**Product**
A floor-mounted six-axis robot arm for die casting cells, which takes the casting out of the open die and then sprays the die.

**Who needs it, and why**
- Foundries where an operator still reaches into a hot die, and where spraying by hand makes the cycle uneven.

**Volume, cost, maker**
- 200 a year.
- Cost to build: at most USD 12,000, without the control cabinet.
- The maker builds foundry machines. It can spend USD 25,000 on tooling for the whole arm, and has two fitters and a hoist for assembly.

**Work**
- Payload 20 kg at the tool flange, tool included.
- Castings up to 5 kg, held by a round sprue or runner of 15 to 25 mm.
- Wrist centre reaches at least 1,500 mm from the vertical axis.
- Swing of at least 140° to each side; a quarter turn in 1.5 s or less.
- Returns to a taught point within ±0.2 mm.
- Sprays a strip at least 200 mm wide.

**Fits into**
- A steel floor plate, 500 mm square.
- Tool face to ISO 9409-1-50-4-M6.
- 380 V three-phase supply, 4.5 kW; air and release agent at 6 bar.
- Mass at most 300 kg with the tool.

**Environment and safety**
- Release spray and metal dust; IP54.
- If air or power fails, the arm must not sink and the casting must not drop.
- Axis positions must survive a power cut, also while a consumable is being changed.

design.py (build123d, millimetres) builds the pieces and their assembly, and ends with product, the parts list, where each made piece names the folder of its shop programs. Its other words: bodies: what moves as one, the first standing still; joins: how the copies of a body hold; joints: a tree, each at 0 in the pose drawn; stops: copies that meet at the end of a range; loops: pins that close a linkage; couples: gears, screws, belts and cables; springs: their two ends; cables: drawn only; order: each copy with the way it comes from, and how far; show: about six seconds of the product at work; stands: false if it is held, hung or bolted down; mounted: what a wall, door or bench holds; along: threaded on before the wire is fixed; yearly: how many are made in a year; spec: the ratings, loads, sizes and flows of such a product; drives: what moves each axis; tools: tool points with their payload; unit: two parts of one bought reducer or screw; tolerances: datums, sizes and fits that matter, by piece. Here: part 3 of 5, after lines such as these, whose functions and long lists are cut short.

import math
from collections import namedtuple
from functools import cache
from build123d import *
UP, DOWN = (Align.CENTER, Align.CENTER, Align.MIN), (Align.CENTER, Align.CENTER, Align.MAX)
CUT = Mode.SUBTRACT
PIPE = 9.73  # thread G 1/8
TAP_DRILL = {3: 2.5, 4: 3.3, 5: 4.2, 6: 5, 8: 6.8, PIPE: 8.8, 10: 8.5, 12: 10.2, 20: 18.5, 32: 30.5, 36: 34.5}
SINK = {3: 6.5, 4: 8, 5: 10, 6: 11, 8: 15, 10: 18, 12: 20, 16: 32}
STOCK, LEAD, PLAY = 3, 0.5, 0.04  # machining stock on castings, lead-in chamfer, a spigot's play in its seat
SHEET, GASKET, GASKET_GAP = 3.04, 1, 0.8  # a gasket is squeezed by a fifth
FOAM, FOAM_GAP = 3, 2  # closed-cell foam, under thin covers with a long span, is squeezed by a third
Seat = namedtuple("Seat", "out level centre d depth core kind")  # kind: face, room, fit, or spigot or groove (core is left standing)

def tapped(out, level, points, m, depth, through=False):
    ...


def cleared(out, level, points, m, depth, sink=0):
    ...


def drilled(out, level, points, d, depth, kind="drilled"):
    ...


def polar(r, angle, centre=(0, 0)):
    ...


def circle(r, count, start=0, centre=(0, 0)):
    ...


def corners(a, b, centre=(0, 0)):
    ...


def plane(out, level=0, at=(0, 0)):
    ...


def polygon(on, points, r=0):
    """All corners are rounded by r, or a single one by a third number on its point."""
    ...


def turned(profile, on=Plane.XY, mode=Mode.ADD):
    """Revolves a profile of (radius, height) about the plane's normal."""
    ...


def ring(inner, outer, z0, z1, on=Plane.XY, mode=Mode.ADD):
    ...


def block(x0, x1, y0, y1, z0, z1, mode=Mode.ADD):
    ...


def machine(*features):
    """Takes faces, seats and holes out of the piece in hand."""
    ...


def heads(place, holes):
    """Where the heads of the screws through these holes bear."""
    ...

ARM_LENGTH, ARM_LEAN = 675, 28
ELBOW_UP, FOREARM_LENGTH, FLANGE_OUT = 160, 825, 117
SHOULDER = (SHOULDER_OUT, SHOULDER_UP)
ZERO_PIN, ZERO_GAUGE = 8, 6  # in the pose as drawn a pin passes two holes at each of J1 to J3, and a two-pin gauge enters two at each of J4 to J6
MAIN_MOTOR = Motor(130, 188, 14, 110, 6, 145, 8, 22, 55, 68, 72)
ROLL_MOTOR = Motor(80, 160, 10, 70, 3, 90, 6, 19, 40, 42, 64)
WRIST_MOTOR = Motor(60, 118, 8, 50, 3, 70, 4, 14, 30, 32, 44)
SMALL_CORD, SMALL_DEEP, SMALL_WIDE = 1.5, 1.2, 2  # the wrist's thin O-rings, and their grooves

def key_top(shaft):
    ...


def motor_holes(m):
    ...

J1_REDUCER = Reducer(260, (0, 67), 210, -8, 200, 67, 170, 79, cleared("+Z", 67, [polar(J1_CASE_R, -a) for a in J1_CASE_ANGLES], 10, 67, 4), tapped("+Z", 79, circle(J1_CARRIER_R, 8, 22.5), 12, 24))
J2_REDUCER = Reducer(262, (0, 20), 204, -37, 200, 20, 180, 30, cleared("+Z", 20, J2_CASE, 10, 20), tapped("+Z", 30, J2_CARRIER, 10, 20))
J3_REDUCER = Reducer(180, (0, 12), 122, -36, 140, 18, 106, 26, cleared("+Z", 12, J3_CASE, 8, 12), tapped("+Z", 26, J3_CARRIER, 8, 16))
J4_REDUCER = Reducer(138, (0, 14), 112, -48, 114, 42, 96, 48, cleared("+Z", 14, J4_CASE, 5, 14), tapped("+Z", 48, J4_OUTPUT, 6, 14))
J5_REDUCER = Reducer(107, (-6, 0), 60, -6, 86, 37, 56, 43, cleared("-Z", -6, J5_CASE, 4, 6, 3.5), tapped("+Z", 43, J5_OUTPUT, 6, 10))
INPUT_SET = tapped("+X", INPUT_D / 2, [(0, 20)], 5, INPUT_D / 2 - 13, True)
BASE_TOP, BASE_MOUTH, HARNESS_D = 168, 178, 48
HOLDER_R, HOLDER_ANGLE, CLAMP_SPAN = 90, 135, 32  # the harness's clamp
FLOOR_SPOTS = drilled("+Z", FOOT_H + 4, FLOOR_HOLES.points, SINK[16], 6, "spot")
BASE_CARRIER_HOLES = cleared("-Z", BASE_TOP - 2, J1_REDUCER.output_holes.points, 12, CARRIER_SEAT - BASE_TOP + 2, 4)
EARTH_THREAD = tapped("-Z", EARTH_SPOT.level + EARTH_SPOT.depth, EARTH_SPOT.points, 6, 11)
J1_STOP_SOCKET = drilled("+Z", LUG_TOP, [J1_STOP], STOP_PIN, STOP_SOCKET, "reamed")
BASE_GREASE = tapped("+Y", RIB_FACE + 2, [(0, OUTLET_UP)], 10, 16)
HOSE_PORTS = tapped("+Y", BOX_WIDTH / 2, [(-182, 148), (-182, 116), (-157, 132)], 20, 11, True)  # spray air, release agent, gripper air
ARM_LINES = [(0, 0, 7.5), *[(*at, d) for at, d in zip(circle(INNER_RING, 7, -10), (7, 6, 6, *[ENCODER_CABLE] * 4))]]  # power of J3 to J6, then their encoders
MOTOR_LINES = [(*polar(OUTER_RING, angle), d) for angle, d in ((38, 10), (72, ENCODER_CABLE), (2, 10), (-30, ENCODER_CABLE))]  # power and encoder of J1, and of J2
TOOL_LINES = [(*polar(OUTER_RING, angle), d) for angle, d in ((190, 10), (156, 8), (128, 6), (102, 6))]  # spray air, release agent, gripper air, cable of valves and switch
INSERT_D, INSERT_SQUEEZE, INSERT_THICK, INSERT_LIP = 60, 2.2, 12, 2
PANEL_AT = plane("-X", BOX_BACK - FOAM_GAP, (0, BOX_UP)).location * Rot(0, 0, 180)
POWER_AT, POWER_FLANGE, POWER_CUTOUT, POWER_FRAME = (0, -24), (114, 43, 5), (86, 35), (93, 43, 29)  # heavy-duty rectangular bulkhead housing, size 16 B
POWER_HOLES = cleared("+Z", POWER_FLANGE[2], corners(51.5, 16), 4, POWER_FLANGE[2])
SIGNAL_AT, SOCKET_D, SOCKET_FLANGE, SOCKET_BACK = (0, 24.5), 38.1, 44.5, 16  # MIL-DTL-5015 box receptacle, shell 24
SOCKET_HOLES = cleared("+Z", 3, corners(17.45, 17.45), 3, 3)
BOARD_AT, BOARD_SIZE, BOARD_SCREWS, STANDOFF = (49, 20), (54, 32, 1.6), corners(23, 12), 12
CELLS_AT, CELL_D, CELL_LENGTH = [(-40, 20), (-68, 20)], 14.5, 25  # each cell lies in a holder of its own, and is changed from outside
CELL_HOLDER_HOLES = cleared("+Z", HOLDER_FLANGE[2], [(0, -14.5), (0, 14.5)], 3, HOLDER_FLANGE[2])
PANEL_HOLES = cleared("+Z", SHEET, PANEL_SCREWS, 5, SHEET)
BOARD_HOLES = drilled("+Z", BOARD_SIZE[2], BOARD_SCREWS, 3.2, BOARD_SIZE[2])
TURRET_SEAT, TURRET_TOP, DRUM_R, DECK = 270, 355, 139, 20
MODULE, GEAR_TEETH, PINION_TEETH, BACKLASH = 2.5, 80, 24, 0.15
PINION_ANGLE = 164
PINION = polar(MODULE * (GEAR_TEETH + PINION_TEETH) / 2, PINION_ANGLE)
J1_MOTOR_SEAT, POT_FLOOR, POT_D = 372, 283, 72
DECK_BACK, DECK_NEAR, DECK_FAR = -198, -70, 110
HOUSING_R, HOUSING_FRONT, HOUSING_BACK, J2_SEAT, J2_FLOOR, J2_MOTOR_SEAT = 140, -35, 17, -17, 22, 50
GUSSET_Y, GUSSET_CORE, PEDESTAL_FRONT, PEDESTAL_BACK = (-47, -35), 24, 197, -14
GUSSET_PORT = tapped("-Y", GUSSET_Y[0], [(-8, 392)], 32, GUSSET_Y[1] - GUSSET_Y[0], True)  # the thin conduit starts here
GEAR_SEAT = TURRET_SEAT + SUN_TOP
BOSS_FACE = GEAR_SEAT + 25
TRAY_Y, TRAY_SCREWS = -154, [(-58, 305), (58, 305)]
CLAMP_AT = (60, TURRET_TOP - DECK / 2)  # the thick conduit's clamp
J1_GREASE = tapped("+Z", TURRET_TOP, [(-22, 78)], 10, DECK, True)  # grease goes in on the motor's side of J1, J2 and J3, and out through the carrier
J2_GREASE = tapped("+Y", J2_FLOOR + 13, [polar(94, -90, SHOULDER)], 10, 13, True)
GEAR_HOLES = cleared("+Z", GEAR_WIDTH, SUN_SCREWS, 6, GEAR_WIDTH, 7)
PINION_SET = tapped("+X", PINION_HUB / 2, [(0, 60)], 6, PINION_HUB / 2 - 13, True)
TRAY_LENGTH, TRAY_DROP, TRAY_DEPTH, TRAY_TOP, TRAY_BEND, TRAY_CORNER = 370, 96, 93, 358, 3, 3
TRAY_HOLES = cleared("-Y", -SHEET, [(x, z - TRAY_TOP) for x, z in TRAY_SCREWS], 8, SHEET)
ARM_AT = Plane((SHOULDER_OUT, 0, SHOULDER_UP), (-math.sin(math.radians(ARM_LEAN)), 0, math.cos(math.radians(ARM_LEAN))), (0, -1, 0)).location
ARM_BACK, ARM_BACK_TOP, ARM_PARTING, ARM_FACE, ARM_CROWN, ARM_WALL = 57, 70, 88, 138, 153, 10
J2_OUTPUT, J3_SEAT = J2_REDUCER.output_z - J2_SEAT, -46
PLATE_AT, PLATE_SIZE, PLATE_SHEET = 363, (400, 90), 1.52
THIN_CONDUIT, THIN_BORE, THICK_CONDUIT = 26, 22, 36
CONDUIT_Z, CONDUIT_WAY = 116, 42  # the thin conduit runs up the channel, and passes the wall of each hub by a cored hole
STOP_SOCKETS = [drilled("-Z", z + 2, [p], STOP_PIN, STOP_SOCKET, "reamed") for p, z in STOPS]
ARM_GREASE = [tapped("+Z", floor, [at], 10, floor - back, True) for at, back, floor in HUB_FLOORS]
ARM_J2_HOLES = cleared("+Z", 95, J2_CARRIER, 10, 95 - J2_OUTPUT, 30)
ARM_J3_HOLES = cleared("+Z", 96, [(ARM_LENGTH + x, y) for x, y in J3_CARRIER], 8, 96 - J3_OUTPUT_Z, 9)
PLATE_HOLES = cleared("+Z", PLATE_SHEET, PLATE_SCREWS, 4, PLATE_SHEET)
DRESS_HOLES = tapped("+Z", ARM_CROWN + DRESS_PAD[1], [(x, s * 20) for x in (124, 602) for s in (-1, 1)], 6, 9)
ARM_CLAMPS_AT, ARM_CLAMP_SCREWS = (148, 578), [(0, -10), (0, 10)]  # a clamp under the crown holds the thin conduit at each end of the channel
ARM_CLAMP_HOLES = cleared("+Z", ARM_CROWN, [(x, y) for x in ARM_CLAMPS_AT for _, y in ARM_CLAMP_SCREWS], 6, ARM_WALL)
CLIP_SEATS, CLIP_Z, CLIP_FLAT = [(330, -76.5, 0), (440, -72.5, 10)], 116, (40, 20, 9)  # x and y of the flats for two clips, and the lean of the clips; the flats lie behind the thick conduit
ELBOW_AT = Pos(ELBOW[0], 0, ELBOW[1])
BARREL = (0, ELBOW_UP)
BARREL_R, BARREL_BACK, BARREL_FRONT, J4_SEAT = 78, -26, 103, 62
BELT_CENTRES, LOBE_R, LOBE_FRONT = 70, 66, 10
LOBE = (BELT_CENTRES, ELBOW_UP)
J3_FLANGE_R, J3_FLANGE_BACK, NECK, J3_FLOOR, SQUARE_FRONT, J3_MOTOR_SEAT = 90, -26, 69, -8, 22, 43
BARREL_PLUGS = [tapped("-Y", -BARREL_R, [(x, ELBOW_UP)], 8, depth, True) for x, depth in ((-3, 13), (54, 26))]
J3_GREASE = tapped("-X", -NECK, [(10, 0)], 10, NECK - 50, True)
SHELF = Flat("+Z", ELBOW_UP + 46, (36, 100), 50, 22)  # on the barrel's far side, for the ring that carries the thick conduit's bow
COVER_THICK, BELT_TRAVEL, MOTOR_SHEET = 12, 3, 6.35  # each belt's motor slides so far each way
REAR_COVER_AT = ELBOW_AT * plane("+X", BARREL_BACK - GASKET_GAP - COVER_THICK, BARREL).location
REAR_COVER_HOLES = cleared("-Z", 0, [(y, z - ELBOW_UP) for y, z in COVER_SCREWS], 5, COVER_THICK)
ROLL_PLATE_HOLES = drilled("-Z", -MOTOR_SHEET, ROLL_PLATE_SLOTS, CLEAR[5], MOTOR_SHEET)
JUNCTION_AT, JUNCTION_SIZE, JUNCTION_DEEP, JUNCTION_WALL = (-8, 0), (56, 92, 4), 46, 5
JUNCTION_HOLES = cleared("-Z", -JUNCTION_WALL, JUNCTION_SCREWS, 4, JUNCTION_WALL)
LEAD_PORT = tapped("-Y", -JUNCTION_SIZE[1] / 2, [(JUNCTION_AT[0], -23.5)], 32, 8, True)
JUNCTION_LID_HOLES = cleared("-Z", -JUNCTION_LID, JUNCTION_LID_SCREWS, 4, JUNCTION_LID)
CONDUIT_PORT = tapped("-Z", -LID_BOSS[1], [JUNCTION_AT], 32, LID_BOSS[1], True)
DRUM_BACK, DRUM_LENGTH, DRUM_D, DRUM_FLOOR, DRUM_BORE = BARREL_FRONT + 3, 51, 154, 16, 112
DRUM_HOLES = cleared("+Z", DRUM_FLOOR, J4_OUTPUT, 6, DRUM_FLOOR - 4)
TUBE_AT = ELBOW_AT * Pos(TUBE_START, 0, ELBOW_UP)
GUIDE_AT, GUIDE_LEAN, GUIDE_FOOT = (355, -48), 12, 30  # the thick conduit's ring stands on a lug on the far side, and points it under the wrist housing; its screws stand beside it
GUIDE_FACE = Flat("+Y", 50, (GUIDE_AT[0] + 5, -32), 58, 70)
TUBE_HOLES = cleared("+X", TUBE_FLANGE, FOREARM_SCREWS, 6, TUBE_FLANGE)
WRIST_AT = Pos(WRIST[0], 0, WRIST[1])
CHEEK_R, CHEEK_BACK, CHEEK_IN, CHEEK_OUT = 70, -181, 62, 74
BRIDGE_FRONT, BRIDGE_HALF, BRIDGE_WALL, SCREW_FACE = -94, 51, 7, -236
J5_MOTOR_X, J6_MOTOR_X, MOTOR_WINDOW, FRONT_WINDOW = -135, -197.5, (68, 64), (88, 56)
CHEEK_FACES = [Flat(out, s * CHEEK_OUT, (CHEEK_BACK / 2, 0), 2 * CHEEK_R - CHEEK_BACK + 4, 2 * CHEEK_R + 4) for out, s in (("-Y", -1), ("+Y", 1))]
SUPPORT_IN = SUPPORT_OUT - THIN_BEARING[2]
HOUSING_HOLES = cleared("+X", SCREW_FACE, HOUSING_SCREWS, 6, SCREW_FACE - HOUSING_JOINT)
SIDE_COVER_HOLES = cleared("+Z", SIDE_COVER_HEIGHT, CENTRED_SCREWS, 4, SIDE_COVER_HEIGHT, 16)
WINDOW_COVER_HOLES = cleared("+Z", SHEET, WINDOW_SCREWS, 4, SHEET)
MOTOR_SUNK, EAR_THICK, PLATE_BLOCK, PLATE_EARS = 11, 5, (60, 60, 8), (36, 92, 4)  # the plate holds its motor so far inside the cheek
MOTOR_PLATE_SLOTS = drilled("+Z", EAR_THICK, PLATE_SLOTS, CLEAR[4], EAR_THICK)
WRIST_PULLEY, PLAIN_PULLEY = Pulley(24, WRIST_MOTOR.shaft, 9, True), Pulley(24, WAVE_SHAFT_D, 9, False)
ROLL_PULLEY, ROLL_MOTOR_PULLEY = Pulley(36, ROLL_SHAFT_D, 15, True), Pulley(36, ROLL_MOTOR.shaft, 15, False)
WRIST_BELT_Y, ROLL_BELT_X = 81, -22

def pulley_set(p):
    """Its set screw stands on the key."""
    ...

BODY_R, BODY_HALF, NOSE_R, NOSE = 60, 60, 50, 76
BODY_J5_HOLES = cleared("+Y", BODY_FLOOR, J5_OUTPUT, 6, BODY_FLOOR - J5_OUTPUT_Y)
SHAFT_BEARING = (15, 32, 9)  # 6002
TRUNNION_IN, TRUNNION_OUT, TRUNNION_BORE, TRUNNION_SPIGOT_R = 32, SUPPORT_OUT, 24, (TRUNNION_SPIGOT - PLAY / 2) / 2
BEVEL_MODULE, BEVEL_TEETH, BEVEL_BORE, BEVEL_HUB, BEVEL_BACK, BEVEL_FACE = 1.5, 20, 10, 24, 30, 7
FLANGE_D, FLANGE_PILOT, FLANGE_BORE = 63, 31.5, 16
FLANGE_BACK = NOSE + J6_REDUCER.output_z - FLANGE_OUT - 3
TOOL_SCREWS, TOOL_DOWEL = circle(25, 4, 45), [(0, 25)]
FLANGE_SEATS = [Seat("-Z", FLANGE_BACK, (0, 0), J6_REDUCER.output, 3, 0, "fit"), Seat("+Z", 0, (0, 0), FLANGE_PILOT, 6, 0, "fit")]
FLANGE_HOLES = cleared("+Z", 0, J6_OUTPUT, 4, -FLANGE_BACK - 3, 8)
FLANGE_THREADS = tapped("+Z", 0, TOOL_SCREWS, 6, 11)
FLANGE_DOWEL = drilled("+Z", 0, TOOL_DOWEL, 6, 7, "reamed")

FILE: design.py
FLANGE_ZERO = drilled("-Y", -FLANGE_D / 2, [(0, -12)], ZERO_GAUGE, 6, "reamed")


@cache
def make_tool_flange():
    r = FLANGE_D / 2
    with BuildPart() as flange:
        turned([(0, FLANGE_BACK), (r - LEAD, FLANGE_BACK), (r, FLANGE_BACK + LEAD), (r, -LEAD), (r - LEAD, 0), (0, 0)])
        ring(0, FLANGE_BORE, FLANGE_BACK, 0, mode=CUT)
        machine(*FLANGE_SEATS, FLANGE_HOLES, FLANGE_THREADS, FLANGE_DOWEL, FLANGE_ZERO)
    return flange.part


# ---------------------------------------------------------------- tool, x forward from the flange's face
TOOL_AT = WRIST_AT * Pos(FLANGE_OUT, 0, 0)
TOOL_BOX, TOOL_BACK, TOOL_POCKET = (78, 150, 116), 8, (134, 102, 20)
LID_REBATE = (144, 112, 25)  # the foam gasket lies in it, and the lid seats on the metal round it
TOOL_AXIS, TOOL_TUBE, TOOL_TUBE_WALL = 40, 40, 3
COLLAR_D, COLLAR_THICK, COLLAR_PILOT, SOCKET_DEEP = 68, 8, 30, 4
COLLAR_SCREWS, LID_SCREWS = circle(28, 4, 45), corners(67.5, 50.5)
TOOL_SPIGOT = Seat("-X", -4, (0, 0), 200, 4, FLANGE_PILOT - PLAY, "spigot")
TOOL_BOX_HOLES = cleared("+X", TOOL_BACK, TOOL_SCREWS, 6, TOOL_BACK)
TOOL_BOX_DOWEL = drilled("-X", 0, TOOL_DOWEL, 6.1, TOOL_BACK, "reamed")
LID_THREADS = tapped("+X", TOOL_BOX[0], LID_SCREWS, 4, 10)
LID_HOLES = cleared("+Z", SHEET, LID_SCREWS, 4, SHEET)
TOOL_SIDE_SEATS = [Seat(out, s * TOOL_BOX[1] / 2, (TOOL_AXIS, 0), COLLAR_PILOT, 9, 0, "fit") for out, s in (("-Y", -1), ("+Y", 1))]
TOOL_SIDE_THREADS = [tapped(s.out, s.level, [(TOOL_AXIS + x, z) for x, z in COLLAR_SCREWS], 4, (TOOL_BOX[1] - TOOL_POCKET[0]) / 2, True) for s in TOOL_SIDE_SEATS]
TOOL_GLAND_HOLE = tapped("-Z", -TOOL_BOX[2] / 2, [(TOOL_AXIS, -20)], 36, (TOOL_BOX[2] - TOOL_POCKET[1]) / 2, True)
VALVE_SIZE, VALVE_UP = (86, 24, 40), 37
VALVE_HOLES = cleared("+Z", 8, [(-37, 0), (37, 0)], 4, 8)
VALVE_THREADS = tapped("+X", TOOL_BACK, [(y, VALVE_UP) for y, _ in VALVE_HOLES.points], 4, TOOL_BACK, True)
# The valves' common exhaust goes out through the back wall, by an O-ring and a silencer; a second silencer, at the bottom, lets the box breathe and drain
EXHAUST_Y, EXHAUST_SEAL = -22, 10
VENT_THREADS = tapped("-X", 0, [(EXHAUST_Y, VALVE_UP), (EXHAUST_Y, -45)], PIPE, TOOL_BACK, True)
EXHAUST_SEAT = drilled("+X", TOOL_BACK, VENT_THREADS.points[:1], EXHAUST_SEAL + 2 * SMALL_CORD, SMALL_DEEP, "spot")
COLLAR_HOLES = cleared("+Z", COLLAR_THICK, COLLAR_SCREWS, 4, COLLAR_THICK, 3)


def tool_outline():
    with BuildSketch(Plane.YZ.offset(-TOOL_SPIGOT.depth)) as sketch:
        RectangleRounded(*TOOL_BOX[1:], 2)
    return sketch.sketch


@cache
def make_tool_box():
    with BuildPart() as box:
        extrude(tool_outline(), TOOL_BOX[0] + TOOL_SPIGOT.depth)
        with BuildSketch(Plane.YZ.offset(TOOL_BACK)):
            RectangleRounded(*TOOL_POCKET)
        extrude(amount=TOOL_BOX[0], mode=CUT)
        with BuildSketch(Plane.YZ.offset(TOOL_BOX[0])):
            RectangleRounded(*LID_REBATE)
        extrude(amount=-FOAM_GAP, mode=CUT)
        machine(TOOL_SPIGOT, TOOL_BOX_HOLES, TOOL_BOX_DOWEL, LID_THREADS, *TOOL_SIDE_SEATS, *TOOL_SIDE_THREADS, TOOL_GLAND_HOLE, VALVE_THREADS, VENT_THREADS, EXHAUST_SEAT)
    return box.part


@cache
def make_tool_lid():
    with BuildPart() as lid:
        with BuildSketch():
            RectangleRounded(*TOOL_BOX[1:], 2)
        extrude(amount=SHEET)
        machine(LID_HOLES)
    return lid.part


@cache
def make_lid_gasket():
    with BuildPart() as gasket:
        with BuildSketch():
            RectangleRounded(*LID_REBATE)
            offset(amount=-0.3)
            RectangleRounded(*TOOL_POCKET, mode=CUT)
        extrude(amount=FOAM)
    return gasket.part


@cache
def make_valve_block():
    length, width, height = VALVE_SIZE
    with BuildPart() as valves:
        Box(length, width, 8, align=UP)
        Box(64, width, 18, align=UP)
        with GridLocations(16, 1, 4, 1):
            Box(15, width - 2, height, align=UP)
        block(-31, -9, 4 - width / 2, width / 2 - 4, height, height + 12)  # the pilot check valve of the grip line
        machine(VALVE_HOLES, drilled("-Z", 0, [(EXHAUST_Y, 0)], 8, 6))
    return valves.part


COLLAR_HUB = (23.5, 22.5, 6)  # the hub round the tube: radius at its foot and at its top, and its height
COLLAR_TOP = COLLAR_THICK + COLLAR_HUB[2]
COLLAR_PROFILE = [(COLLAR_PILOT / 2 - LEAD, -3), ((COLLAR_PILOT - PLAY) / 2, -3 + LEAD), ((COLLAR_PILOT - PLAY) / 2, 0), (COLLAR_D / 2, 0), (COLLAR_D / 2, COLLAR_THICK - 1), (COLLAR_D / 2 - 1, COLLAR_THICK),
                  (COLLAR_HUB[0], COLLAR_THICK), (COLLAR_HUB[1], COLLAR_TOP)]
COLLAR_BORE = 24
COLLAR_SOCKET = Seat("+Z", COLLAR_TOP, (0, 0), TOOL_TUBE + 0.2, SOCKET_DEEP + COLLAR_HUB[2], 0, "room")


@cache
def make_tube_flange():
    with BuildPart() as collar:
        turned([(COLLAR_BORE / 2, -3), *COLLAR_PROFILE, (COLLAR_BORE / 2, COLLAR_TOP)])
        machine(COLLAR_SOCKET, COLLAR_HOLES)
    return collar.part


TUBE_ROOT = TOOL_BOX[1] / 2 + COLLAR_THICK - SOCKET_DEEP

GRIPPER_Y, GRIPPER_D, GRIPPER_LENGTH, GRIPPER_SIDE = -478, 78, 70, 44
MOUNT_SIZE, MOUNT_SCREWS = (48, 70, 12), corners(12, 27)
MOUNT_HOLES = cleared("+Z", MOUNT_SIZE[2], MOUNT_SCREWS, 5, MOUNT_SIZE[2], 5)
MOUNT_SEATS = [Seat("+Z", MOUNT_SIZE[2], (0, 0), TOOL_TUBE + 0.2, SOCKET_DEEP, 0, "room"), Seat("+Z", MOUNT_SIZE[2], (0, 0), COLLAR_BORE, MOUNT_SIZE[2], 0, "room")]
GRIPPER_TUBE_LENGTH = -GRIPPER_Y - GRIPPER_SIDE - MOUNT_SIZE[2] + SOCKET_DEEP - TUBE_ROOT
ADAPTER_START, ADAPTER_END, ADAPTER_SIZE, ADAPTER_SOCKET = 198, 312, (44, 56), 25
SPRAY_TUBE_LENGTH = ADAPTER_START + ADAPTER_SOCKET - TUBE_ROOT
SET_PLACES = (7, 18)  # the first of the adapter's set screws clamps the tube, the second stands in a hole and clocks the nozzles
CLOCKING_HOLE = drilled("+Y", TOOL_TUBE / 2, [(0, ADAPTER_START + SET_PLACES[1] - TUBE_ROOT)], 6.2, TOOL_TUBE_WALL + 1)


@cache
def make_tool_tube(length, clocked=False):
    with BuildPart() as tube:
        ring(TOOL_TUBE - 2 * TOOL_TUBE_WALL, TOOL_TUBE, 0, length)
        if clocked:
            machine(CLOCKING_HOLE)
    return tube.part


@cache
def make_gripper_mount():
    with BuildPart() as mount:
        with BuildSketch():
            RectangleRounded(*MOUNT_SIZE[:2], 2)
        extrude(amount=MOUNT_SIZE[2])
        machine(*MOUNT_SEATS, MOUNT_HOLES)
    return mount.part


# Three-jaw wedge gripper, z along its axis; a jaw slides along its own y
CYLINDER_BACK = 24  # the cylinder reaches so far behind z = 0, which gives its closing spring room
GRIPPER_AXIS = TOOL_AXIS - CYLINDER_BACK  # where the axis of the tool's tubes meets the gripper
GRIPPER_AT = TOOL_AT * plane("+X", CYLINDER_BACK, (GRIPPER_Y, 0)).location
JAW_ANGLES, JAW_STROKE, JAW_TOP, PISTON_D, WEDGE_PIN = (0, 120, 240), 8, 72, 50, (23, 44)
GRIPPER_THREADS = tapped("+X", GRIPPER_SIDE, [(y, GRIPPER_AXIS + z) for z, y in MOUNT_SCREWS], 5, 10)
GRIPPER_PORTS = drilled("+X", GRIPPER_SIDE, [(0, GRIPPER_AXIS - 6), (6, GRIPPER_AXIS + 3)], 4, 5)
PISTON_Z, SPRING_OUTER, SPRING_WIRE, SPRING_FITTED = (3 - CYLINDER_BACK, 10 - CYLINDER_BACK), 44, 5, 26 + CYLINDER_BACK  # the spring closes the jaws, and keeps them closed without air
# The switch goes in by a slot under the mount, and is slid down beside the piston's stroke, where its own screw clamps it; its two points are taught
SWITCH_AT, SWITCH_SIZE, SWITCH_SLOT = (PISTON_D / 2 + 4, -8, PISTON_Z[0]), (4, 4, 21), (17 - CYLINDER_BACK, 38 - CYLINDER_BACK)
FINGER_SCREWS = [(0, 19), (0, 28)]
JAW_THREADS = tapped("+Z", JAW_TOP, FINGER_SCREWS, 4, 8)
FINGER_WIDTH, FINGER_BODY = 20, 24  # the prongs close on a sprue or runner of 13 to 29 mm; fingers are changed with the die
FINGER_PROFILE = [(10, 0), (44, 0), (44, 36), (36, 36), (36, FINGER_BODY), (13, FINGER_BODY), (13, 50), (8, 50), (6.5, 47), (6.5, 14), (10, 10)]
FINGER_HOLES = cleared("+Z", FINGER_BODY + 4, FINGER_SCREWS, 4, FINGER_BODY + 4, 18)
PRONG_FACE, TOOTH_PITCH, TOOTH_DEEP = FINGER_PROFILE[-2][0], 3, 1  # crossed V grooves leave teeth that bite into the sprue
TOOTH_ROWS, TOOTH_COLUMNS = [18 + TOOTH_PITCH * k for k in range(10)], [TOOTH_PITCH * (k - 2.5) for k in range(6)]


@cache
def make_gripper():
    r = GRIPPER_D / 2
    with BuildPart() as body:
        turned([(0, -CYLINDER_BACK), (r - 2, -CYLINDER_BACK), (r, 2 - CYLINDER_BACK), (r, GRIPPER_LENGTH - 1), (r - 1, GRIPPER_LENGTH), (0, GRIPPER_LENGTH)])
        block(0, GRIPPER_SIDE, -33, 33, GRIPPER_AXIS - 24, GRIPPER_AXIS + 24)
        with BuildSketch(Plane.XY.offset(6)):  # grooves for the jaws' switches
            with Locations(*[Rot(0, 0, a) * Pos(r, 0) for a in (145, 175, 275)]):
                Rectangle(5, 3)
        extrude(amount=GRIPPER_LENGTH - 18, mode=CUT)
        ring(GRIPPER_D - 1.2, GRIPPER_D + 1, 4 - CYLINDER_BACK, 5 - CYLINDER_BACK, mode=CUT)  # the seam of its end cover
        block(-22, -12, r - 8, r, GRIPPER_LENGTH - 34, GRIPPER_LENGTH - 24, CUT)  # the notches of its spare ports
        block(-r, 5 - r, 7, 15, GRIPPER_LENGTH - 16, GRIPPER_LENGTH - 6, CUT)
        with Locations(SWITCH_AT):
            Box(*SWITCH_SIZE, align=UP, mode=CUT)
        block(SWITCH_AT[0] - SWITCH_SIZE[0] / 2, GRIPPER_SIDE, SWITCH_AT[1] - SWITCH_SIZE[1] / 2, SWITCH_AT[1] + SWITCH_SIZE[1] / 2, *SWITCH_SLOT, CUT)
        ring(0, PISTON_D + 0.1, PISTON_Z[0], PISTON_Z[1] + JAW_STROKE, mode=CUT)
        ring(SPRING_OUTER - 2 * SPRING_WIRE - 2, SPRING_OUTER + 2, PISTON_Z[1], PISTON_Z[1] + SPRING_FITTED, mode=CUT)
        ring(0, 14.1, PISTON_Z[1], 40, mode=CUT)
        ring(0, 20, 38, 57, mode=CUT)
        for angle in JAW_ANGLES:
            on = Plane.XZ.rotated((0, 0, angle))
            extrude(polygon(on.offset(-8), [(-7.05, 57.95), (7.05, 57.95), (7.05, 58.95), (11.05, 58.95), (11.05, 64.05), (7.05, 64.05), (7.05, 71), (-7.05, 71), (-7.05, 64.05), (-11.05, 64.05), (-11.05, 58.95), (-7.05, 58.95)]), r, dir=-on.z_dir, mode=CUT)
            extrude(polygon(on, [(-4.5, 38), (8, 38), (8, 57), (4.5, 57), (4.5, 58), (-4.5, 58)]), 36, dir=-on.z_dir, mode=CUT)
        machine(GRIPPER_THREADS, GRIPPER_PORTS)
    return body.part


@cache
def make_piston():
    r, z = WEDGE_PIN
    with BuildPart() as piston:
        turned([(0, PISTON_Z[0]), (PISTON_D / 2, PISTON_Z[0]), (PISTON_D / 2, PISTON_Z[1]), (7, PISTON_Z[1]), (7, z + 3), (0, z + 3)])
        for angle in JAW_ANGLES:
            on = Plane.XY.rotated((0, 0, angle))
            extrude(polygon(on.offset(z - 3), [(4.3, 0), (7.5, 0), (7.5, r + 3), (4.3, r + 3)]), 6, dir=(0, 0, 1))
            with Locations(on.location * Pos(0.5, r, z) * Rot(0, 90, 0)):
                Cylinder(2, 9)
    return piston.part


@cache
def make_jaw_switch():
    with BuildPart() as switch:
        Box(*SWITCH_SIZE, align=UP)
    return switch.part


@cache
def make_jaw():
    r, z = WEDGE_PIN
    with BuildPart() as jaw:
        block(-7, 7, 12, 38, 58, JAW_TOP)
        block(-11, 11, 12, 36, 59, 64)
        block(-4, 4, 11, 27.5, 39, 58)
        with BuildSketch(Plane.YZ), Locations((r - JAW_STROKE / 2, z + JAW_STROKE / 2)):
            SlotCenterToCenter(JAW_STROKE * math.sqrt(2) + 0.6, 4.08, rotation=-45)
        extrude(amount=4, both=True, mode=CUT)
        machine(JAW_THREADS)
    return jaw.part


def finger_outline():
    with BuildSketch(Plane.YZ) as sketch:
        Polygon(*FINGER_PROFILE, align=None)
        fillet([v for v in vertices() if round(v.Y) in (FINGER_BODY, FINGER_PROFILE[-1][1])], 5.2)
    return sketch.sketch


@cache
def make_finger():
    with BuildPart() as finger:
        extrude(finger_outline(), FINGER_WIDTH / 2, both=True)
        machine(FINGER_HOLES)
        with BuildSketch(Plane.YZ), Locations(*[(PRONG_FACE, z) for z in TOOTH_ROWS]):
            RegularPolygon(TOOTH_DEEP, 4)
        extrude(amount=FINGER_WIDTH, both=True, mode=CUT)
        with BuildSketch(), Locations(*[(x, PRONG_FACE) for x in TOOTH_COLUMNS]):
            RegularPolygon(TOOTH_DEEP, 4)
        extrude(amount=FINGER_PROFILE[6][1], mode=CUT)
    return finger.part


# Spray head, about the tubes' axis
SPRAY_AT = TOOL_AT * Pos(TOOL_AXIS, 0, 0)
SPRAY_FACE = ADAPTER_SIZE[0] / 2
BAR_START, BAR_END, BAR_SIZE, BAR_CORNER = 284, 578, (26, 40), 6
GALLERIES, GALLERY_D, AIR_PORT_Z = [(4, 9), (4, -5)], TAP_DRILL[8], 7.25  # air and release agent
NOZZLE_START, NOZZLE_PITCH, NOZZLE_COUNT, NOZZLE_BLOCK = 330, 46, 6, (34, 36, 12)
NOZZLES = [NOZZLE_START + NOZZLE_PITCH * k for k in range(NOZZLE_COUNT)]
BLOCK_SCREWS = [(0, -13.5), (0, 13.5)]
ADAPTER_SCREWS, BAR_SCREWS = corners(28, 24, (243, 0)), corners(7.5, 9.5, (297, 0))
ADAPTER_BORE = Seat("-Y", ADAPTER_START, (0, 0), TOOL_TUBE + 0.1, ADAPTER_SOCKET, 0, "fit")
PORT_DEEP = 15  # the two hoses' ports stand further apart than the galleries, and meet them at this depth
ADAPTER_PORTS = tapped("-Y", ADAPTER_START + ADAPTER_SOCKET, [(2, 9), (2, -7)], PIPE, 8)
PORT_FEEDS = drilled("-Y", ADAPTER_PORTS.level, ADAPTER_PORTS.points, TAP_DRILL[PIPE], PORT_DEEP, "spot")
ADAPTER_GALLERIES = drilled("+Y", BAR_START, GALLERIES, GALLERY_D, BAR_START - ADAPTER_PORTS.level - PORT_DEEP + 3, "spot")
ADAPTER_SEALS = drilled("+Y", BAR_START, GALLERIES, 10.5, 1.2, "spot")
DRAW_SINK = drilled("-Y", ADAPTER_START + ADAPTER_SOCKET, [(15, 0)], SINK[4], 33, "spot")  # a screw draws the bar onto the two O-rings
DRAW_HOLE = cleared("-Y", DRAW_SINK.level + DRAW_SINK.depth, DRAW_SINK.points, 4, BAR_START - DRAW_SINK.level - DRAW_SINK.depth)
DRAW_THREAD = tapped("-Y", BAR_START, DRAW_SINK.points, 4, 9)
ADAPTER_SETS = tapped("-Z", -ADAPTER_SIZE[1] / 2, [(0, ADAPTER_START + y) for y in SET_PLACES], 6, 9, True)
ADAPTER_THREADS = tapped("+X", SPRAY_FACE, ADAPTER_SCREWS, 3, 7)
BAR_THREADS = tapped("+X", SPRAY_FACE, BAR_SCREWS + [(y, z) for y in NOZZLES for _, z in BLOCK_SCREWS], 3, 7)
BAR_PORTS = drilled("+X", SPRAY_FACE, [(y, AIR_PORT_Z) for y in NOZZLES], 2.5, SPRAY_FACE - GALLERIES[0][0])
JET_COLLAR, JET_STEM = (9.4, 2), 10
JET_SPOTS = drilled("+X", SPRAY_FACE, [(y, 0) for y in NOZZLES], JET_COLLAR[0] + 0.1, JET_COLLAR[1], "spot")
JET_THREADS = tapped("+X", SPRAY_FACE - JET_COLLAR[1], JET_SPOTS.points, 8, JET_STEM)
JET_FEEDS = drilled("+X", SPRAY_FACE, JET_SPOTS.points, TAP_DRILL[8], SPRAY_FACE - GALLERIES[1][0] + 1)
BAR_PLUGS = tapped("+Y", BAR_END, GALLERIES, 8, 10, True)
ADAPTER_PLATE_HOLES = cleared("+Z", SHEET, ADAPTER_SCREWS + BAR_SCREWS, 3, SHEET)
BLOCK_HOLES = cleared("+Z", NOZZLE_BLOCK[2], BLOCK_SCREWS, 3, NOZZLE_BLOCK[2], 3)
BLOCK_CHAMBER = Seat("-Z", 0, (0, 0), 20, 1.2, 0, "room")
BLOCK_THREAD = tapped("+Z", NOZZLE_BLOCK[2], [(0, 0)], 10, NOZZLE_BLOCK[2], True)
# Each nozzle mixes outside: the agent leaves a jet that is screwed into the bar, past a drip-stop valve; the air flows along the jet's flats and leaves round its tip
NOZZLE_HEX, NOZZLE_HEX_HIGH, NOZZLE_STEM, NOZZLE_TIP, NOZZLE_BORE, NOZZLE_BORE_END, ORIFICE = 14, 6, 9, 18, 6, 10, 2.5
NOZZLE_NOSE = [(5.5, NOZZLE_HEX_HIGH), (5.5, 10), (3, 14), (2.2, NOZZLE_TIP)]
NOZZLE_SHANK = [(4.1, -NOZZLE_STEM), (5, -NOZZLE_STEM + 0.9), (5, -3), (4, -3), (4, 0)]
JET_TIP, JET_FLATS, JET_FLATS_START, JET_GUIDE, JET_BORE, JET_ORIFICE, DRIP_STOP = NOZZLE_BLOCK[2] + NOZZLE_TIP, 4.5, 1, 19, 2.6, 1, (4, 6)
DRIP_PRESS, DRIP_PILOT = 0.04, (3.8, DRIP_STOP[1] - JET_STEM + 0.6)  # the hole under the valve's reamed seat, and where it ends
JET_NOSE = [(JET_COLLAR[0] / 2, 0), (NOZZLE_BORE / 2 - PLAY / 2, 0), (NOZZLE_BORE / 2 - PLAY / 2, JET_GUIDE), (1, JET_GUIDE + 2), (1, JET_TIP)]
JET_SHANK = [(3.2, -JET_STEM), (4, -JET_STEM + 0.8), (4, -JET_COLLAR[1] - 2), (3.1, -JET_COLLAR[1] - 2), (3.1, -JET_COLLAR[1]), (JET_COLLAR[0] / 2, -JET_COLLAR[1])]


def bar_outline(y, more=0, front=0):
    with BuildSketch(Plane.XZ.offset(-y)) as sketch:
        with Locations((SPRAY_FACE - BAR_SIZE[0] - more, 0)):
            Rectangle(BAR_SIZE[0] + more + front, BAR_SIZE[1] + 2 * more, align=(Align.MIN, Align.CENTER))
        fillet(vertices().group_by(Axis.X)[0], BAR_CORNER)
    return sketch.sketch


@cache
def make_spray_adapter():
    with BuildPart() as adapter:
        block(-SPRAY_FACE, SPRAY_FACE, ADAPTER_START, ADAPTER_END, -ADAPTER_SIZE[1] / 2, ADAPTER_SIZE[1] / 2)
        extrude(bar_outline(BAR_START, 0.2, 1), ADAPTER_END - BAR_START, dir=(0, 1, 0), mode=CUT)
        machine(ADAPTER_BORE, ADAPTER_PORTS, PORT_FEEDS, ADAPTER_GALLERIES, ADAPTER_SEALS, ADAPTER_SETS, ADAPTER_THREADS, DRAW_SINK, DRAW_HOLE)
    return adapter.part


@cache
def make_adapter_plate():
    half = ADAPTER_SIZE[1] / 2
    with BuildPart() as plate:
        extrude(polygon(Plane.XY, [(ADAPTER_START, -half), (ADAPTER_END - 8, -half), (ADAPTER_END, 8 - half), (ADAPTER_END, half - 8), (ADAPTER_END - 8, half), (ADAPTER_START, half)], 2), SHEET, dir=(0, 0, 1))
        machine(ADAPTER_PLATE_HOLES)
    return plate.part


@cache
def make_spray_bar():
    with BuildPart() as bar:
        extrude(bar_outline(BAR_START), BAR_END - BAR_START, dir=(0, 1, 0))
        machine(drilled("+Y", BAR_END, GALLERIES, GALLERY_D, BAR_END - BAR_START), BAR_PLUGS, BAR_THREADS, BAR_PORTS, JET_SPOTS, JET_THREADS, JET_FEEDS, DRAW_THREAD)
    return bar.part


@cache
def make_nozzle_block():
    with BuildPart() as part:
        with BuildSketch():
            RectangleRounded(*NOZZLE_BLOCK[:2], 1)
        extrude(amount=NOZZLE_BLOCK[2])
        machine(BLOCK_CHAMBER, BLOCK_THREAD, BLOCK_HOLES)
    return part.part


@cache
def make_nozzle():
    with BuildPart() as nozzle:
        with BuildSketch():
            RegularPolygon(NOZZLE_HEX / 2, 6, major_radius=False)
        extrude(amount=NOZZLE_HEX_HIGH)
        turned([(0, -NOZZLE_STEM), *NOZZLE_SHANK, *NOZZLE_NOSE, (0, NOZZLE_TIP)])
        turned([(0, -NOZZLE_STEM), (NOZZLE_BORE / 2, -NOZZLE_STEM), (NOZZLE_BORE / 2, NOZZLE_BORE_END), (ORIFICE / 2, NOZZLE_BORE_END + 0.6), (ORIFICE / 2, NOZZLE_TIP), (0, NOZZLE_TIP)], mode=CUT)
    return nozzle.part


@cache
def make_jet():
    with BuildPart() as jet:
        turned([(0, -JET_STEM), *JET_SHANK, *JET_NOSE, (0, JET_TIP)])
        for d, top in ((DRIP_STOP[0], DRIP_STOP[1] - JET_STEM), DRIP_PILOT, (JET_BORE, JET_GUIDE), (JET_ORIFICE, JET_TIP)):
            ring(0, d, -JET_STEM, top, mode=CUT)
        for s in (-1, 1):
            block(s * JET_FLATS / 2, s * NOZZLE_BORE, -NOZZLE_BORE, NOZZLE_BORE, JET_FLATS_START, JET_TIP, CUT)
    return jet.part


# ---------------------------------------------------------------- standard parts
HEAD = {3: 5.5, 4: 7, 5: 8.5, 6: 10, 8: 13, 10: 16, 12: 18, 16: 24}
KEY = {3: 2.5, 4: 3, 5: 4, 6: 5, 8: 6, 10: 8, 12: 10, 16: 14}
WASHER = {4: (4.3, 9, 0.8), 5: (5.3, 10, 1), 6: (6.4, 11, 1.6)}


@cache
def make_screw(standard, m, length):
    r, tip = m / 2, min(0.12 * m, 0.6)
    top, key = {"ISO4762": (m, KEY[m]), "ISO7380": (0.55 * m, 0.63 * m), "ISO4026": (0, m / 2)}[standard]
    head = {"ISO4762": [(r, 0), (HEAD[m] / 2, 0), (HEAD[m] / 2, 0.9 * m), (HEAD[m] / 2 - 0.09 * m, m)], "ISO7380": [(r, 0), (0.95 * m, 0), (0.95 * m, 0.08 * m), (0.8 * m, 0.3 * m), (0.42 * m, top)], "ISO4026": [(r, 0)]}[standard]
    with BuildPart() as screw:
        turned([(0, -length), (r - tip, -length), (r, tip - length), *head, (0, top)])
        with BuildSketch(Plane.XY.offset(top)):
            RegularPolygon(key / 2, 6, major_radius=False)
        extrude(amount=-0.4 * m, mode=CUT)
    return screw.part


FLOOR_GRIP, FLOOR_WASHER = FLOOR_SPOTS.level - FLOOR_SPOTS.depth, 9


@cache
def make_floor_bolt():  # with its captive washer, and without its length in the floor
    with BuildPart() as bolt:
        with Locations((0, 0, FLOOR_WASHER)):
            add(make_screw(CAP, 16, FLOOR_GRIP + FLOOR_WASHER))
        turned([(0, 0), (14, 0), (14, 3), (10.5, 4), (10.5, FLOOR_WASHER), (0, FLOOR_WASHER)])
    return bolt.part


@cache
def make_ring(inner, outer, width):
    """A washer, a lip seal, a standoff, a sleeve or a coil spring."""
    with BuildPart() as part:
        ring(inner, outer, 0, width)
    return part.part


@cache
def make_bearing_ring(size, outer):
    bore, outside, width = size
    split = bore + 0.32 * (outside - bore)
    with BuildPart() as part:
        if outer:
            ring(split + 0.1, outside, 0, width)
            ring(split + 1.1, split - 0.9, width / 3, 2 * width / 3, mode=CUT)
        else:
            ring(bore, split, 0, width)
            ring(bore, split + 1, width / 3 + 0.05, 2 * width / 3 - 0.05)
    return part.part


@cache
def make_o_ring(bore, cord):
    with BuildPart() as part:
        Torus((bore + cord) / 2, cord / 2)
    return part.part


@cache
def make_dowel(d, length):
    with BuildPart() as pin:
        turned([(0, 0), (0.4 * d, 0), (d / 2, 0.1 * d), (d / 2, length - 0.1 * d), (0.4 * d, length), (0, length)])
    return pin.part


Fitting = namedtuple("Fitting", "thread stem flats height bore")
TOOL_GLAND, ELBOW_GLAND, LEAD_GLAND, GUSSET_GLAND = Fitting(36, 8, 48, 20, 28), Fitting(32, 10, 40, 20, THIN_BORE), Fitting(32, 8, 36, 20, 22), Fitting(32, 12, 36, 8, THIN_CONDUIT)
HOSE_GLANDS = [Fitting(20, 9, 24, 20, d) for _, _, d in TOOL_LINES[:3]]
PUSH_IN, SILENCER = Fitting(PIPE, 6, 14, 20, 8), Fitting(PIPE, 5, 13, 7, 6)


@cache
def make_fitting(f):
    with BuildPart() as fitting:
        with BuildSketch():
            RegularPolygon(f.flats / 2, 6, major_radius=False)
        extrude(amount=f.height * 0.3)
        ring(0, f.flats - 0.5, 0, f.height)
        ring(0, f.thread, -f.stem, 0)
        ring(0, f.bore, -f.stem, f.height, mode=CUT)
    return fitting.part


@cache
def make_push_in():  # its body is round, and a key of 5 turns it from inside
    f = PUSH_IN
    with BuildPart() as fitting:
        turned([(f.thread / 2, -f.stem), (f.thread / 2, 0), (f.flats / 2, 0), (f.flats / 2, f.height, 1), (f.bore / 2, f.height), (f.bore / 2, 2), (0, 2), (0, -f.stem)])
        with BuildSketch(Plane.XY.offset(2)):
            RegularPolygon(2.5, 6, major_radius=False)
        extrude(amount=-f.stem - 2, mode=CUT)
    return fitting.part


@cache
def make_silencer():
    f = SILENCER
    with BuildPart() as silencer:
        with BuildSketch():
            RegularPolygon(f.flats / 2, 6, major_radius=False)
        extrude(amount=f.height / 2)
        turned([(f.bore / 2, -f.stem), (f.thread / 2, -f.stem), (f.thread / 2, 0), (5.5, 0), (5.5, f.height, 2), (0, f.height), (0, f.height - 2), (f.bore / 2, f.height - 2)])
        ring(0, f.bore, 0, f.height - 2, mode=CUT)
    return silencer.part


LUG_THICK, LUG_MOUTH = 1, (-18, 0, 5)


@cache
def make_earth_lug():
    with BuildPart() as lug:
        ring(6.4, 12, 0, LUG_THICK)
        block(-8, -5.4, -2, 2, 0, LUG_MOUTH[2])
        ring(0, 4.6, -LUG_MOUTH[0], 6, plane("-X", 0, LUG_MOUTH[1:]))
    return lug.part


HARNESS_BUNDLE, CLAMP_UP, CLAMP_WIDE, GUIDE_BORE = 52, 32, 16, THICK_CONDUIT + 4
CONDUIT_CLAMP_HOLES = cleared("+Z", 5, [(0, -CLAMP_SPAN / 2), (0, CLAMP_SPAN / 2)], 6, 5)


@cache
def make_conduit_clamp(d):
    with BuildPart() as clamp:
        Box(18, CLAMP_SPAN + 16, 5, align=UP)
        Box(18, CLAMP_WIDE, CLAMP_UP - d / 2 - 0.5, align=UP)
        ring(d, d + 8, -CLAMP_WIDE / 2, CLAMP_WIDE / 2, plane("+Y", 0, (0, CLAMP_UP)))
        machine(CONDUIT_CLAMP_HOLES)
    return clamp.part


@cache
def make_harness_liner():  # the clamp squeezes it onto each line
    with BuildPart() as liner:
        ring(0, HARNESS_BUNDLE + INSERT_SQUEEZE, -CLAMP_WIDE / 2, CLAMP_WIDE / 2)
        machine(*[drilled("+Z", CLAMP_WIDE / 2, [(x, y)], d, CLAMP_WIDE) for x, y, d in ARM_LINES + MOTOR_LINES + TOOL_LINES])
    return liner.part


ARM_CLAMP_THREADS = tapped("+Z", 0, ARM_CLAMP_SCREWS, 6, 11)
CLIP_BAND, CLIP_OFFSET = 2, 26
CLIP_RING, CLIP_HOLE = (0, CLIP_OFFSET, THICK_CONDUIT / 2 + CLIP_BAND), cleared("+Z", CLIP_BAND, [(0, 0)], 6, CLIP_BAND)
RETURN_WIRE, RETURN_OUTER, RETURN_FITTED, RETURN_COLLAR = 2.2, 45, 260, (THICK_CONDUIT, 50, 12)  # the spring lies round the conduit, between the forearm's ring and a collar
RETURN_SEAT = 4  # ring and collar are half shells that close on the spring's end coils
RETURN_HOLES = CONDUIT_CLAMP_HOLES._replace(points=[(GUIDE_FOOT, y) for _, y in CONDUIT_CLAMP_HOLES.points])


@cache
def make_return_ring():
    axis = plane("+Y", 0, (0, CLAMP_UP))
    with BuildPart() as holder:
        block(-9, GUIDE_FOOT + 8, -CLAMP_SPAN / 2 - 8, CLAMP_SPAN / 2 + 8, 0, RETURN_HOLES.depth)
        Box(30, CLAMP_WIDE, CLAMP_UP, align=UP)
        ring(0, RETURN_COLLAR[1], -CLAMP_WIDE / 2, CLAMP_WIDE / 2, axis)
        ring(0, GUIDE_BORE, -CLAMP_WIDE / 2, CLAMP_WIDE / 2, axis, CUT)
        ring(0, RETURN_OUTER, -CLAMP_WIDE / 2, RETURN_SEAT - CLAMP_WIDE / 2, axis, CUT)
        machine(RETURN_HOLES)
    return holder.part


@cache
def make_return_collar():
    with BuildPart() as collar:
        add(make_ring(*RETURN_COLLAR))
        ring(0, RETURN_OUTER, 0, RETURN_SEAT, mode=CUT)
    return collar.part


@cache
def make_arm_clamp():
    drop = ARM_CROWN - ARM_WALL - CONDUIT_Z
    with BuildPart() as clamp:
        ring(0, THIN_CONDUIT + 8, -CLAMP_WIDE / 2, CLAMP_WIDE / 2, plane("+X", 0, (0, -drop)))
        Box(CLAMP_WIDE, THIN_CONDUIT + 8, drop, align=DOWN)
        ring(0, THIN_CONDUIT, -CLAMP_WIDE / 2, CLAMP_WIDE / 2, plane("+X", 0, (0, -drop)), CUT)
        machine(ARM_CLAMP_THREADS)
    return clamp.part


@cache
def make_conduit_clip():
    with BuildPart() as clip:
        ring(THICK_CONDUIT, THICK_CONDUIT + 2 * CLIP_BAND, -CLAMP_WIDE / 2, CLAMP_WIDE / 2, plane("+X", 0, CLIP_RING[1:]))
        block(-CLAMP_WIDE / 2, CLAMP_WIDE / 2, -7, CLIP_OFFSET - 2, 0, CLIP_BAND)
        machine(CLIP_HOLE)
    return clip.part


# ---------------------------------------------------------------- where the pieces lie
def on(place, out, level=0, at=(0, 0)):
    return place * plane(out, level, at).location


FLOOR, OVER = Location(), Rot(0, 180, 0)
J1_AT = Pos(0, 0, TURRET_SEAT) * Rot(180, 0, 0)
J2_AT, J2_CARRIER_AT = on(FLOOR, "-Y", J2_SEAT, SHOULDER), ARM_AT * Pos(0, 0, -J2_SEAT)
J3_AT, J3_CARRIER_AT = on(ELBOW_AT, "-Y", J3_SEAT), ARM_AT * Pos(ARM_LENGTH, 0, -J3_SEAT)
J4_AT, J5_AT, J6_AT = on(ELBOW_AT, "+X", J4_SEAT, BARREL), on(WRIST_AT, "+Y", -CHEEK_OUT), on(WRIST_AT, "+X", NOSE)
PINION_TURN = PINION_ANGLE + 180 + 180 / PINION_TEETH + PINION_ANGLE % (360 / GEAR_TEETH) * GEAR_TEETH / PINION_TEETH
GEAR_AT, PINION_AT = Pos(0, 0, GEAR_SEAT), Pos(*PINION, GEAR_SEAT - 1) * Rot(0, 0, PINION_TURN)
J1_MOTOR_AT, J1_ROTOR_AT = Pos(*PINION, J1_MOTOR_SEAT) * OVER, Pos(*PINION, J1_MOTOR_SEAT) * Rot(0, 0, PINION_TURN) * Rot(180, 0, 0)
J2_MOTOR_AT, J3_MOTOR_AT = on(FLOOR, "-Y", J2_MOTOR_SEAT, SHOULDER), on(ELBOW_AT, "-Y", J3_MOTOR_SEAT) * Rot(0, 0, 90)
ROLL_PLATE_AT, JUNCTION_BOX_AT = REAR_COVER_AT * Pos(BELT_CENTRES, 0, 0), REAR_COVER_AT * Pos(0, 0, -GASKET_GAP)
JUNCTION_LID_AT = JUNCTION_BOX_AT * Pos(0, 0, -JUNCTION_DEEP - GASKET_GAP)
J4_MOTOR_AT = ROLL_PLATE_AT * Pos(0, 0, -MOTOR_SHEET)
MOTOR_PLATES = [on(WRIST_AT, "-Y", -CHEEK_OUT, (J5_MOTOR_X, 0)), on(WRIST_AT, "+Y", CHEEK_OUT, (J6_MOTOR_X, 0))]
J5_MOTOR_AT, J6_MOTOR_AT = WRIST_MOTORS = [place * Pos(0, 0, -MOTOR_SUNK) for place in MOTOR_PLATES]
ROLL_PULLEYS = [on(ELBOW_AT, "+X", ROLL_BELT_X, at) for at in (BARREL, LOBE)]
WRIST_PULLEYS = [on(WRIST_AT, out, s * WRIST_BELT_Y, (x, 0)) for out, s, motor in (("-Y", -1, J5_MOTOR_X), ("+Y", 1, J6_MOTOR_X)) for x in (motor, 0)]
CROSS_AT, MESH_TURN = on(WRIST_AT, "+Y"), Rot(0, 0, 180 / BEVEL_TEETH)
BEVELS = [CROSS_AT, on(WRIST_AT, "+X") * MESH_TURN]
SHAFT_BEARINGS = [CROSS_AT * Pos(0, 0, z) for z in (TRUNNION_IN, TRUNNION_OUT - SHAFT_BEARING[2])]
THIN_BEARINGS = [Pos(0, 0, BOSS_FACE), CROSS_AT * Pos(0, 0, SUPPORT_IN)]
DRUM_AT, FLANGE_AT = on(ELBOW_AT, "+X", DRUM_BACK, BARREL), on(TOOL_AT, "+X")
TRAY_AT, NAME_PLATE_AT = Pos(0, TRAY_Y, TRAY_TOP), ARM_AT * Pos(PLATE_AT, 0, ARM_CROWN)
GUSSET_GLAND_AT, ARM_CLAMPS = on(FLOOR, "+Y", GUSSET_Y[1], GUSSET_PORT.points[0]), [ARM_AT * Pos(x, 0, ARM_CROWN - ARM_WALL) for x in ARM_CLAMPS_AT]
CLIPS = [on(ARM_AT, "-Y", y, (x, CLIP_Z)) * Rot(0, 0, lean) for x, y, lean in CLIP_SEATS]
SIDE_GASKETS = [on(WRIST_AT, f.out, f.level, f.centre) for f in CHEEK_FACES]
SIDE_COVERS = [place * Pos(0, 0, GASKET_GAP) for place in SIDE_GASKETS]
WINDOW_AT = on(WRIST_AT, "+X", BRIDGE_FRONT + FOAM_GAP)
EARTH_AT = on(FLOOR, EARTH_THREAD.out, EARTH_THREAD.level, EARTH_THREAD.points[0]) * Rot(0, 0, -90)
POWER_SOCKET_AT, SIGNAL_SOCKET_AT = [PANEL_AT * Pos(*at, SHEET) for at in (POWER_AT, SIGNAL_AT)]
HOSE_GLAND_PLACES, CELL_HOLDERS = heads(FLOOR, HOSE_PORTS), [PANEL_AT * Pos(*at, SHEET) for at in CELLS_AT]
STOP_SEATS = heads(FLOOR, J1_STOP_SOCKET) + [heads(ARM_AT, socket)[0] for socket in STOP_SOCKETS]
ELBOW_GLAND_AT, LEAD_GLAND_AT, TOOL_GLAND_AT = heads(JUNCTION_LID_AT, CONDUIT_PORT) + heads(JUNCTION_BOX_AT, LEAD_PORT) + heads(TOOL_AT, TOOL_GLAND_HOLE)
BACKUP_AT = PANEL_AT * Pos(*BOARD_AT, SHEET - STANDOFF) * OVER
CONDUIT_CLAMPS = [on(FLOOR, "-X", DECK_BACK, CLAMP_AT) * Rot(0, 0, 90), on(FLOOR, "-Z", BASE_TOP, polar(HOLDER_R, HOLDER_ANGLE)) * Rot(0, 0, 180 - HOLDER_ANGLE),
                  on(ELBOW_AT, "+Z", SHELF.level, SHELF.centre) * Rot(0, 0, -90)]
LINER_AT = Pos(*polar(HOLDER_R, HOLDER_ANGLE), BASE_TOP - CLAMP_UP) * Rot(0, 0, HOLDER_ANGLE - 90) * Rot(0, 90, 0)
RETURN_RING_AT = on(TUBE_AT, "+Y", GUIDE_FACE.level, GUIDE_AT) * Rot(0, 0, GUIDE_LEAN - 90)
RETURN_AT = on(RETURN_RING_AT, "-Y", 0, (0, CLAMP_UP))  # z runs back along the conduit
RETURN_COLLARS = [RETURN_AT * Pos(0, 0, z) for z in (CLAMP_WIDE / 2 + RETURN_FITTED - 2 * RETURN_SEAT, -CLAMP_WIDE / 2 - RETURN_COLLAR[2])]
LID_AT, VALVES_AT = on(TOOL_AT, "+X", TOOL_BOX[0]), on(TOOL_AT, "+X", TOOL_BACK, (0, VALVE_UP))
COLLARS = [on(TOOL_AT, s.out, s.level, s.centre) for s in TOOL_SIDE_SEATS]
MOUNT_AT = on(TOOL_AT, "+Y", GRIPPER_Y + GRIPPER_SIDE, (TOOL_AXIS, 0))
JAWS = [GRIPPER_AT * Rot(0, 0, a) for a in JAW_ANGLES]
FINGERS = [place * Pos(0, 0, JAW_TOP) for place in JAWS]
ADAPTER_PLATE_AT = on(SPRAY_AT, "+X", SPRAY_FACE)
BLOCKS = [ADAPTER_PLATE_AT * Pos(y, 0, 0) for y in NOZZLES]


def sunk(place, holes, by):
    return [p * Pos(0, 0, -by) for p in heads(place, holes)]


def all_heads(places, holes):
    return [p for place in places for p in heads(place, holes)]


def on_washers(places, m):
    return [place * Pos(0, 0, WASHER[m][2]) for place in places]


def on_key(places, holes, shaft, length):
    """Set screws whose tips stand on that shaft's key."""
    return [p for place in places for p in sunk(place, holes, holes.level - key_top(shaft) - length)]


J4_MOTOR_WASHERS, PLATE_WASHERS = heads(ROLL_PLATE_AT, ROLL_PLATE_HOLES), all_heads(MOTOR_PLATES, MOTOR_PLATE_SLOTS)

DRUM_WASHERS, J5_WASHERS = heads(DRUM_AT, DRUM_HOLES), heads(WRIST_AT, BODY_J5_HOLES)
CAP, BUTTON, SET = "ISO4762", "ISO7380", "ISO4026"
YELLOW, GREY, BLACK, STEEL, ALUMINIUM = "#f2b632 paint", "#4a4a4c paint", "blackened steel", "stainless steel", "#e2e3e5 paint"
RUBBER, HOSE = "black rubber", "black plastic"
# The reducers' screws are tightened by torque: class 12.9 in iron and steel, 10.9 where they go into aluminium or bear on it.
# Set screws and all screws in the wrist and the tool go in with thread lock; plugs, fittings, jets and nozzles with thread sealant.
# The faces between roll drum and forearm tube, under the J4 motor and the trunnion, and under the tool's tube flanges and the gripper get flange sealant.
Screws = namedtuple("Screws", "standard m length finish places")
SCREWS = {
    "J1 carrier screw": Screws(CAP, 12, 40, BLACK, heads(FLOOR, BASE_CARRIER_HOLES)),
    "Earth screw": Screws(CAP, 6, 10, STEEL, [EARTH_AT * Pos(0, 0, LUG_THICK)]),
    "Panel screw": Screws(CAP, 5, 14, BLACK, heads(PANEL_AT, PANEL_HOLES)),
    "Power socket screw": Screws(CAP, 4, 10, STEEL, heads(POWER_SOCKET_AT, POWER_HOLES)),
    "Socket screw": Screws(CAP, 3, 6, STEEL, heads(SIGNAL_SOCKET_AT, SOCKET_HOLES)),
    "Board screw": Screws(CAP, 3, 6, STEEL, heads(BACKUP_AT, BOARD_HOLES)),
    "Cell holder screw": Screws(CAP, 3, 6, STEEL, all_heads(CELL_HOLDERS, CELL_HOLDER_HOLES)),
    "J1 case screw": Screws(CAP, 10, 80, YELLOW, heads(J1_AT, J1_REDUCER.case_holes)),
    "Centre gear screw": Screws(CAP, 6, 25, BLACK, heads(GEAR_AT, GEAR_HOLES)),
    "Pinion set screw": Screws(SET, 6, 8, BLACK, on_key([PINION_AT], PINION_SET, MAIN_MOTOR.shaft, 8)),
    "Input set screw": Screws(SET, 5, 5, BLACK, on_key([J2_MOTOR_AT, J3_MOTOR_AT], INPUT_SET, MAIN_MOTOR.shaft, 5)),
    "Motor screw": Screws(CAP, 8, 25, BLACK, all_heads([J1_MOTOR_AT, J2_MOTOR_AT, J3_MOTOR_AT], motor_holes(MAIN_MOTOR))),
    "Grease plug": Screws(SET, 10, 10, YELLOW, heads(FLOOR, J1_GREASE) + heads(FLOOR, J2_GREASE) + heads(ELBOW_AT, J3_GREASE) + sunk(FLOOR, BASE_GREASE, 1) + [heads(ARM_AT, port)[0] for port in ARM_GREASE]),
    "J2 case screw": Screws(CAP, 10, 35, YELLOW, heads(J2_AT, J2_REDUCER.case_holes)),
    "Tray screw, thread lock": Screws(CAP, 8, 16, BLACK, heads(TRAY_AT, TRAY_HOLES)),
    "Conduit clamp screw": Screws(CAP, 6, 12, BLACK, all_heads(CONDUIT_CLAMPS, CONDUIT_CLAMP_HOLES)),
    "Return unit screw": Screws(CAP, 6, 12, BLACK, heads(RETURN_RING_AT, RETURN_HOLES)),
    "J2 carrier screw": Screws(CAP, 10, 35, YELLOW, heads(ARM_AT, ARM_J2_HOLES)),
    "J3 carrier screw": Screws(CAP, 8, 25, YELLOW, heads(ARM_AT, ARM_J3_HOLES)),
    "Name plate screw, thread lock": Screws(BUTTON, 4, 10, STEEL, heads(NAME_PLATE_AT, PLATE_HOLES)),
    "Blanking screw": Screws(BUTTON, 6, 6, BLACK, heads(ARM_AT, DRESS_HOLES)),
    "Arm clamp screw": Screws(BUTTON, 6, 20, BLACK, heads(ARM_AT, ARM_CLAMP_HOLES)),
    "Clip screw, thread lock": Screws(BUTTON, 6, 10, BLACK, all_heads(CLIPS, CLIP_HOLE)),
    "J3 case screw": Screws(CAP, 8, 30, YELLOW, heads(J3_AT, J3_REDUCER.case_holes)),
    "Barrel plug": Screws(SET, 8, 8, STEEL, [p for plug in BARREL_PLUGS for p in sunk(ELBOW_AT, plug, 0.5)]),
    "J4 case screw": Screws(CAP, 5, 25, BLACK, heads(J4_AT, J4_REDUCER.case_holes)),
    "Rear cover screw": Screws(CAP, 5, 22, BLACK, heads(REAR_COVER_AT, REAR_COVER_HOLES)),
    "J4 motor screw": Screws(CAP, ROLL_MOTOR.bolt, 16, BLACK, heads(J4_MOTOR_AT, motor_holes(ROLL_MOTOR))),
    "J4 plate screw, thread lock": Screws(CAP, 5, 14, BLACK, on_washers(J4_MOTOR_WASHERS, 5)),
    "Junction box screw": Screws(BUTTON, 4, 12, STEEL, heads(JUNCTION_BOX_AT, JUNCTION_HOLES)),
    "Junction lid screw": Screws(CAP, 4, 14, STEEL, heads(JUNCTION_LID_AT, JUNCTION_LID_HOLES)),
    "Pulley set screw": Screws(SET, 4, 6, BLACK, [p for places, pulley in ((ROLL_PULLEYS[:1], ROLL_PULLEY), (ROLL_PULLEYS[1:], ROLL_MOTOR_PULLEY), (WRIST_PULLEYS, WRIST_PULLEY)) for p in on_key(places, pulley_set(pulley), pulley.bore, 6)]),
    "Drum screw": Screws(CAP, 6, 25, BLACK, on_washers(DRUM_WASHERS, 6)),
    "Forearm screw": Screws(CAP, 6, 25, YELLOW, heads(TUBE_AT, TUBE_HOLES)),
    "Housing screw": Screws(CAP, 6, 30, BLACK, heads(WRIST_AT, HOUSING_HOLES)),
    "Wrist motor screw": Screws(CAP, 4, 16, BLACK, all_heads(WRIST_MOTORS, motor_holes(WRIST_MOTOR))),
    "Motor plate screw, thread lock": Screws(CAP, 4, 12, BLACK, on_washers(PLATE_WASHERS, 4)),
    "Window screw": Screws(BUTTON, 4, 12, STEEL, heads(WINDOW_AT, WINDOW_COVER_HOLES)),
    "J5 case screw, thread lock": Screws(CAP, 4, 12, BLACK, heads(J5_AT, J5_REDUCER.case_holes)),
    "Side cover screw": Screws(CAP, 4, 16, STEEL, all_heads(SIDE_COVERS, SIDE_COVER_HOLES)),
    "J5 output screw": Screws(CAP, 6, 16, BLACK, on_washers(J5_WASHERS, 6)),
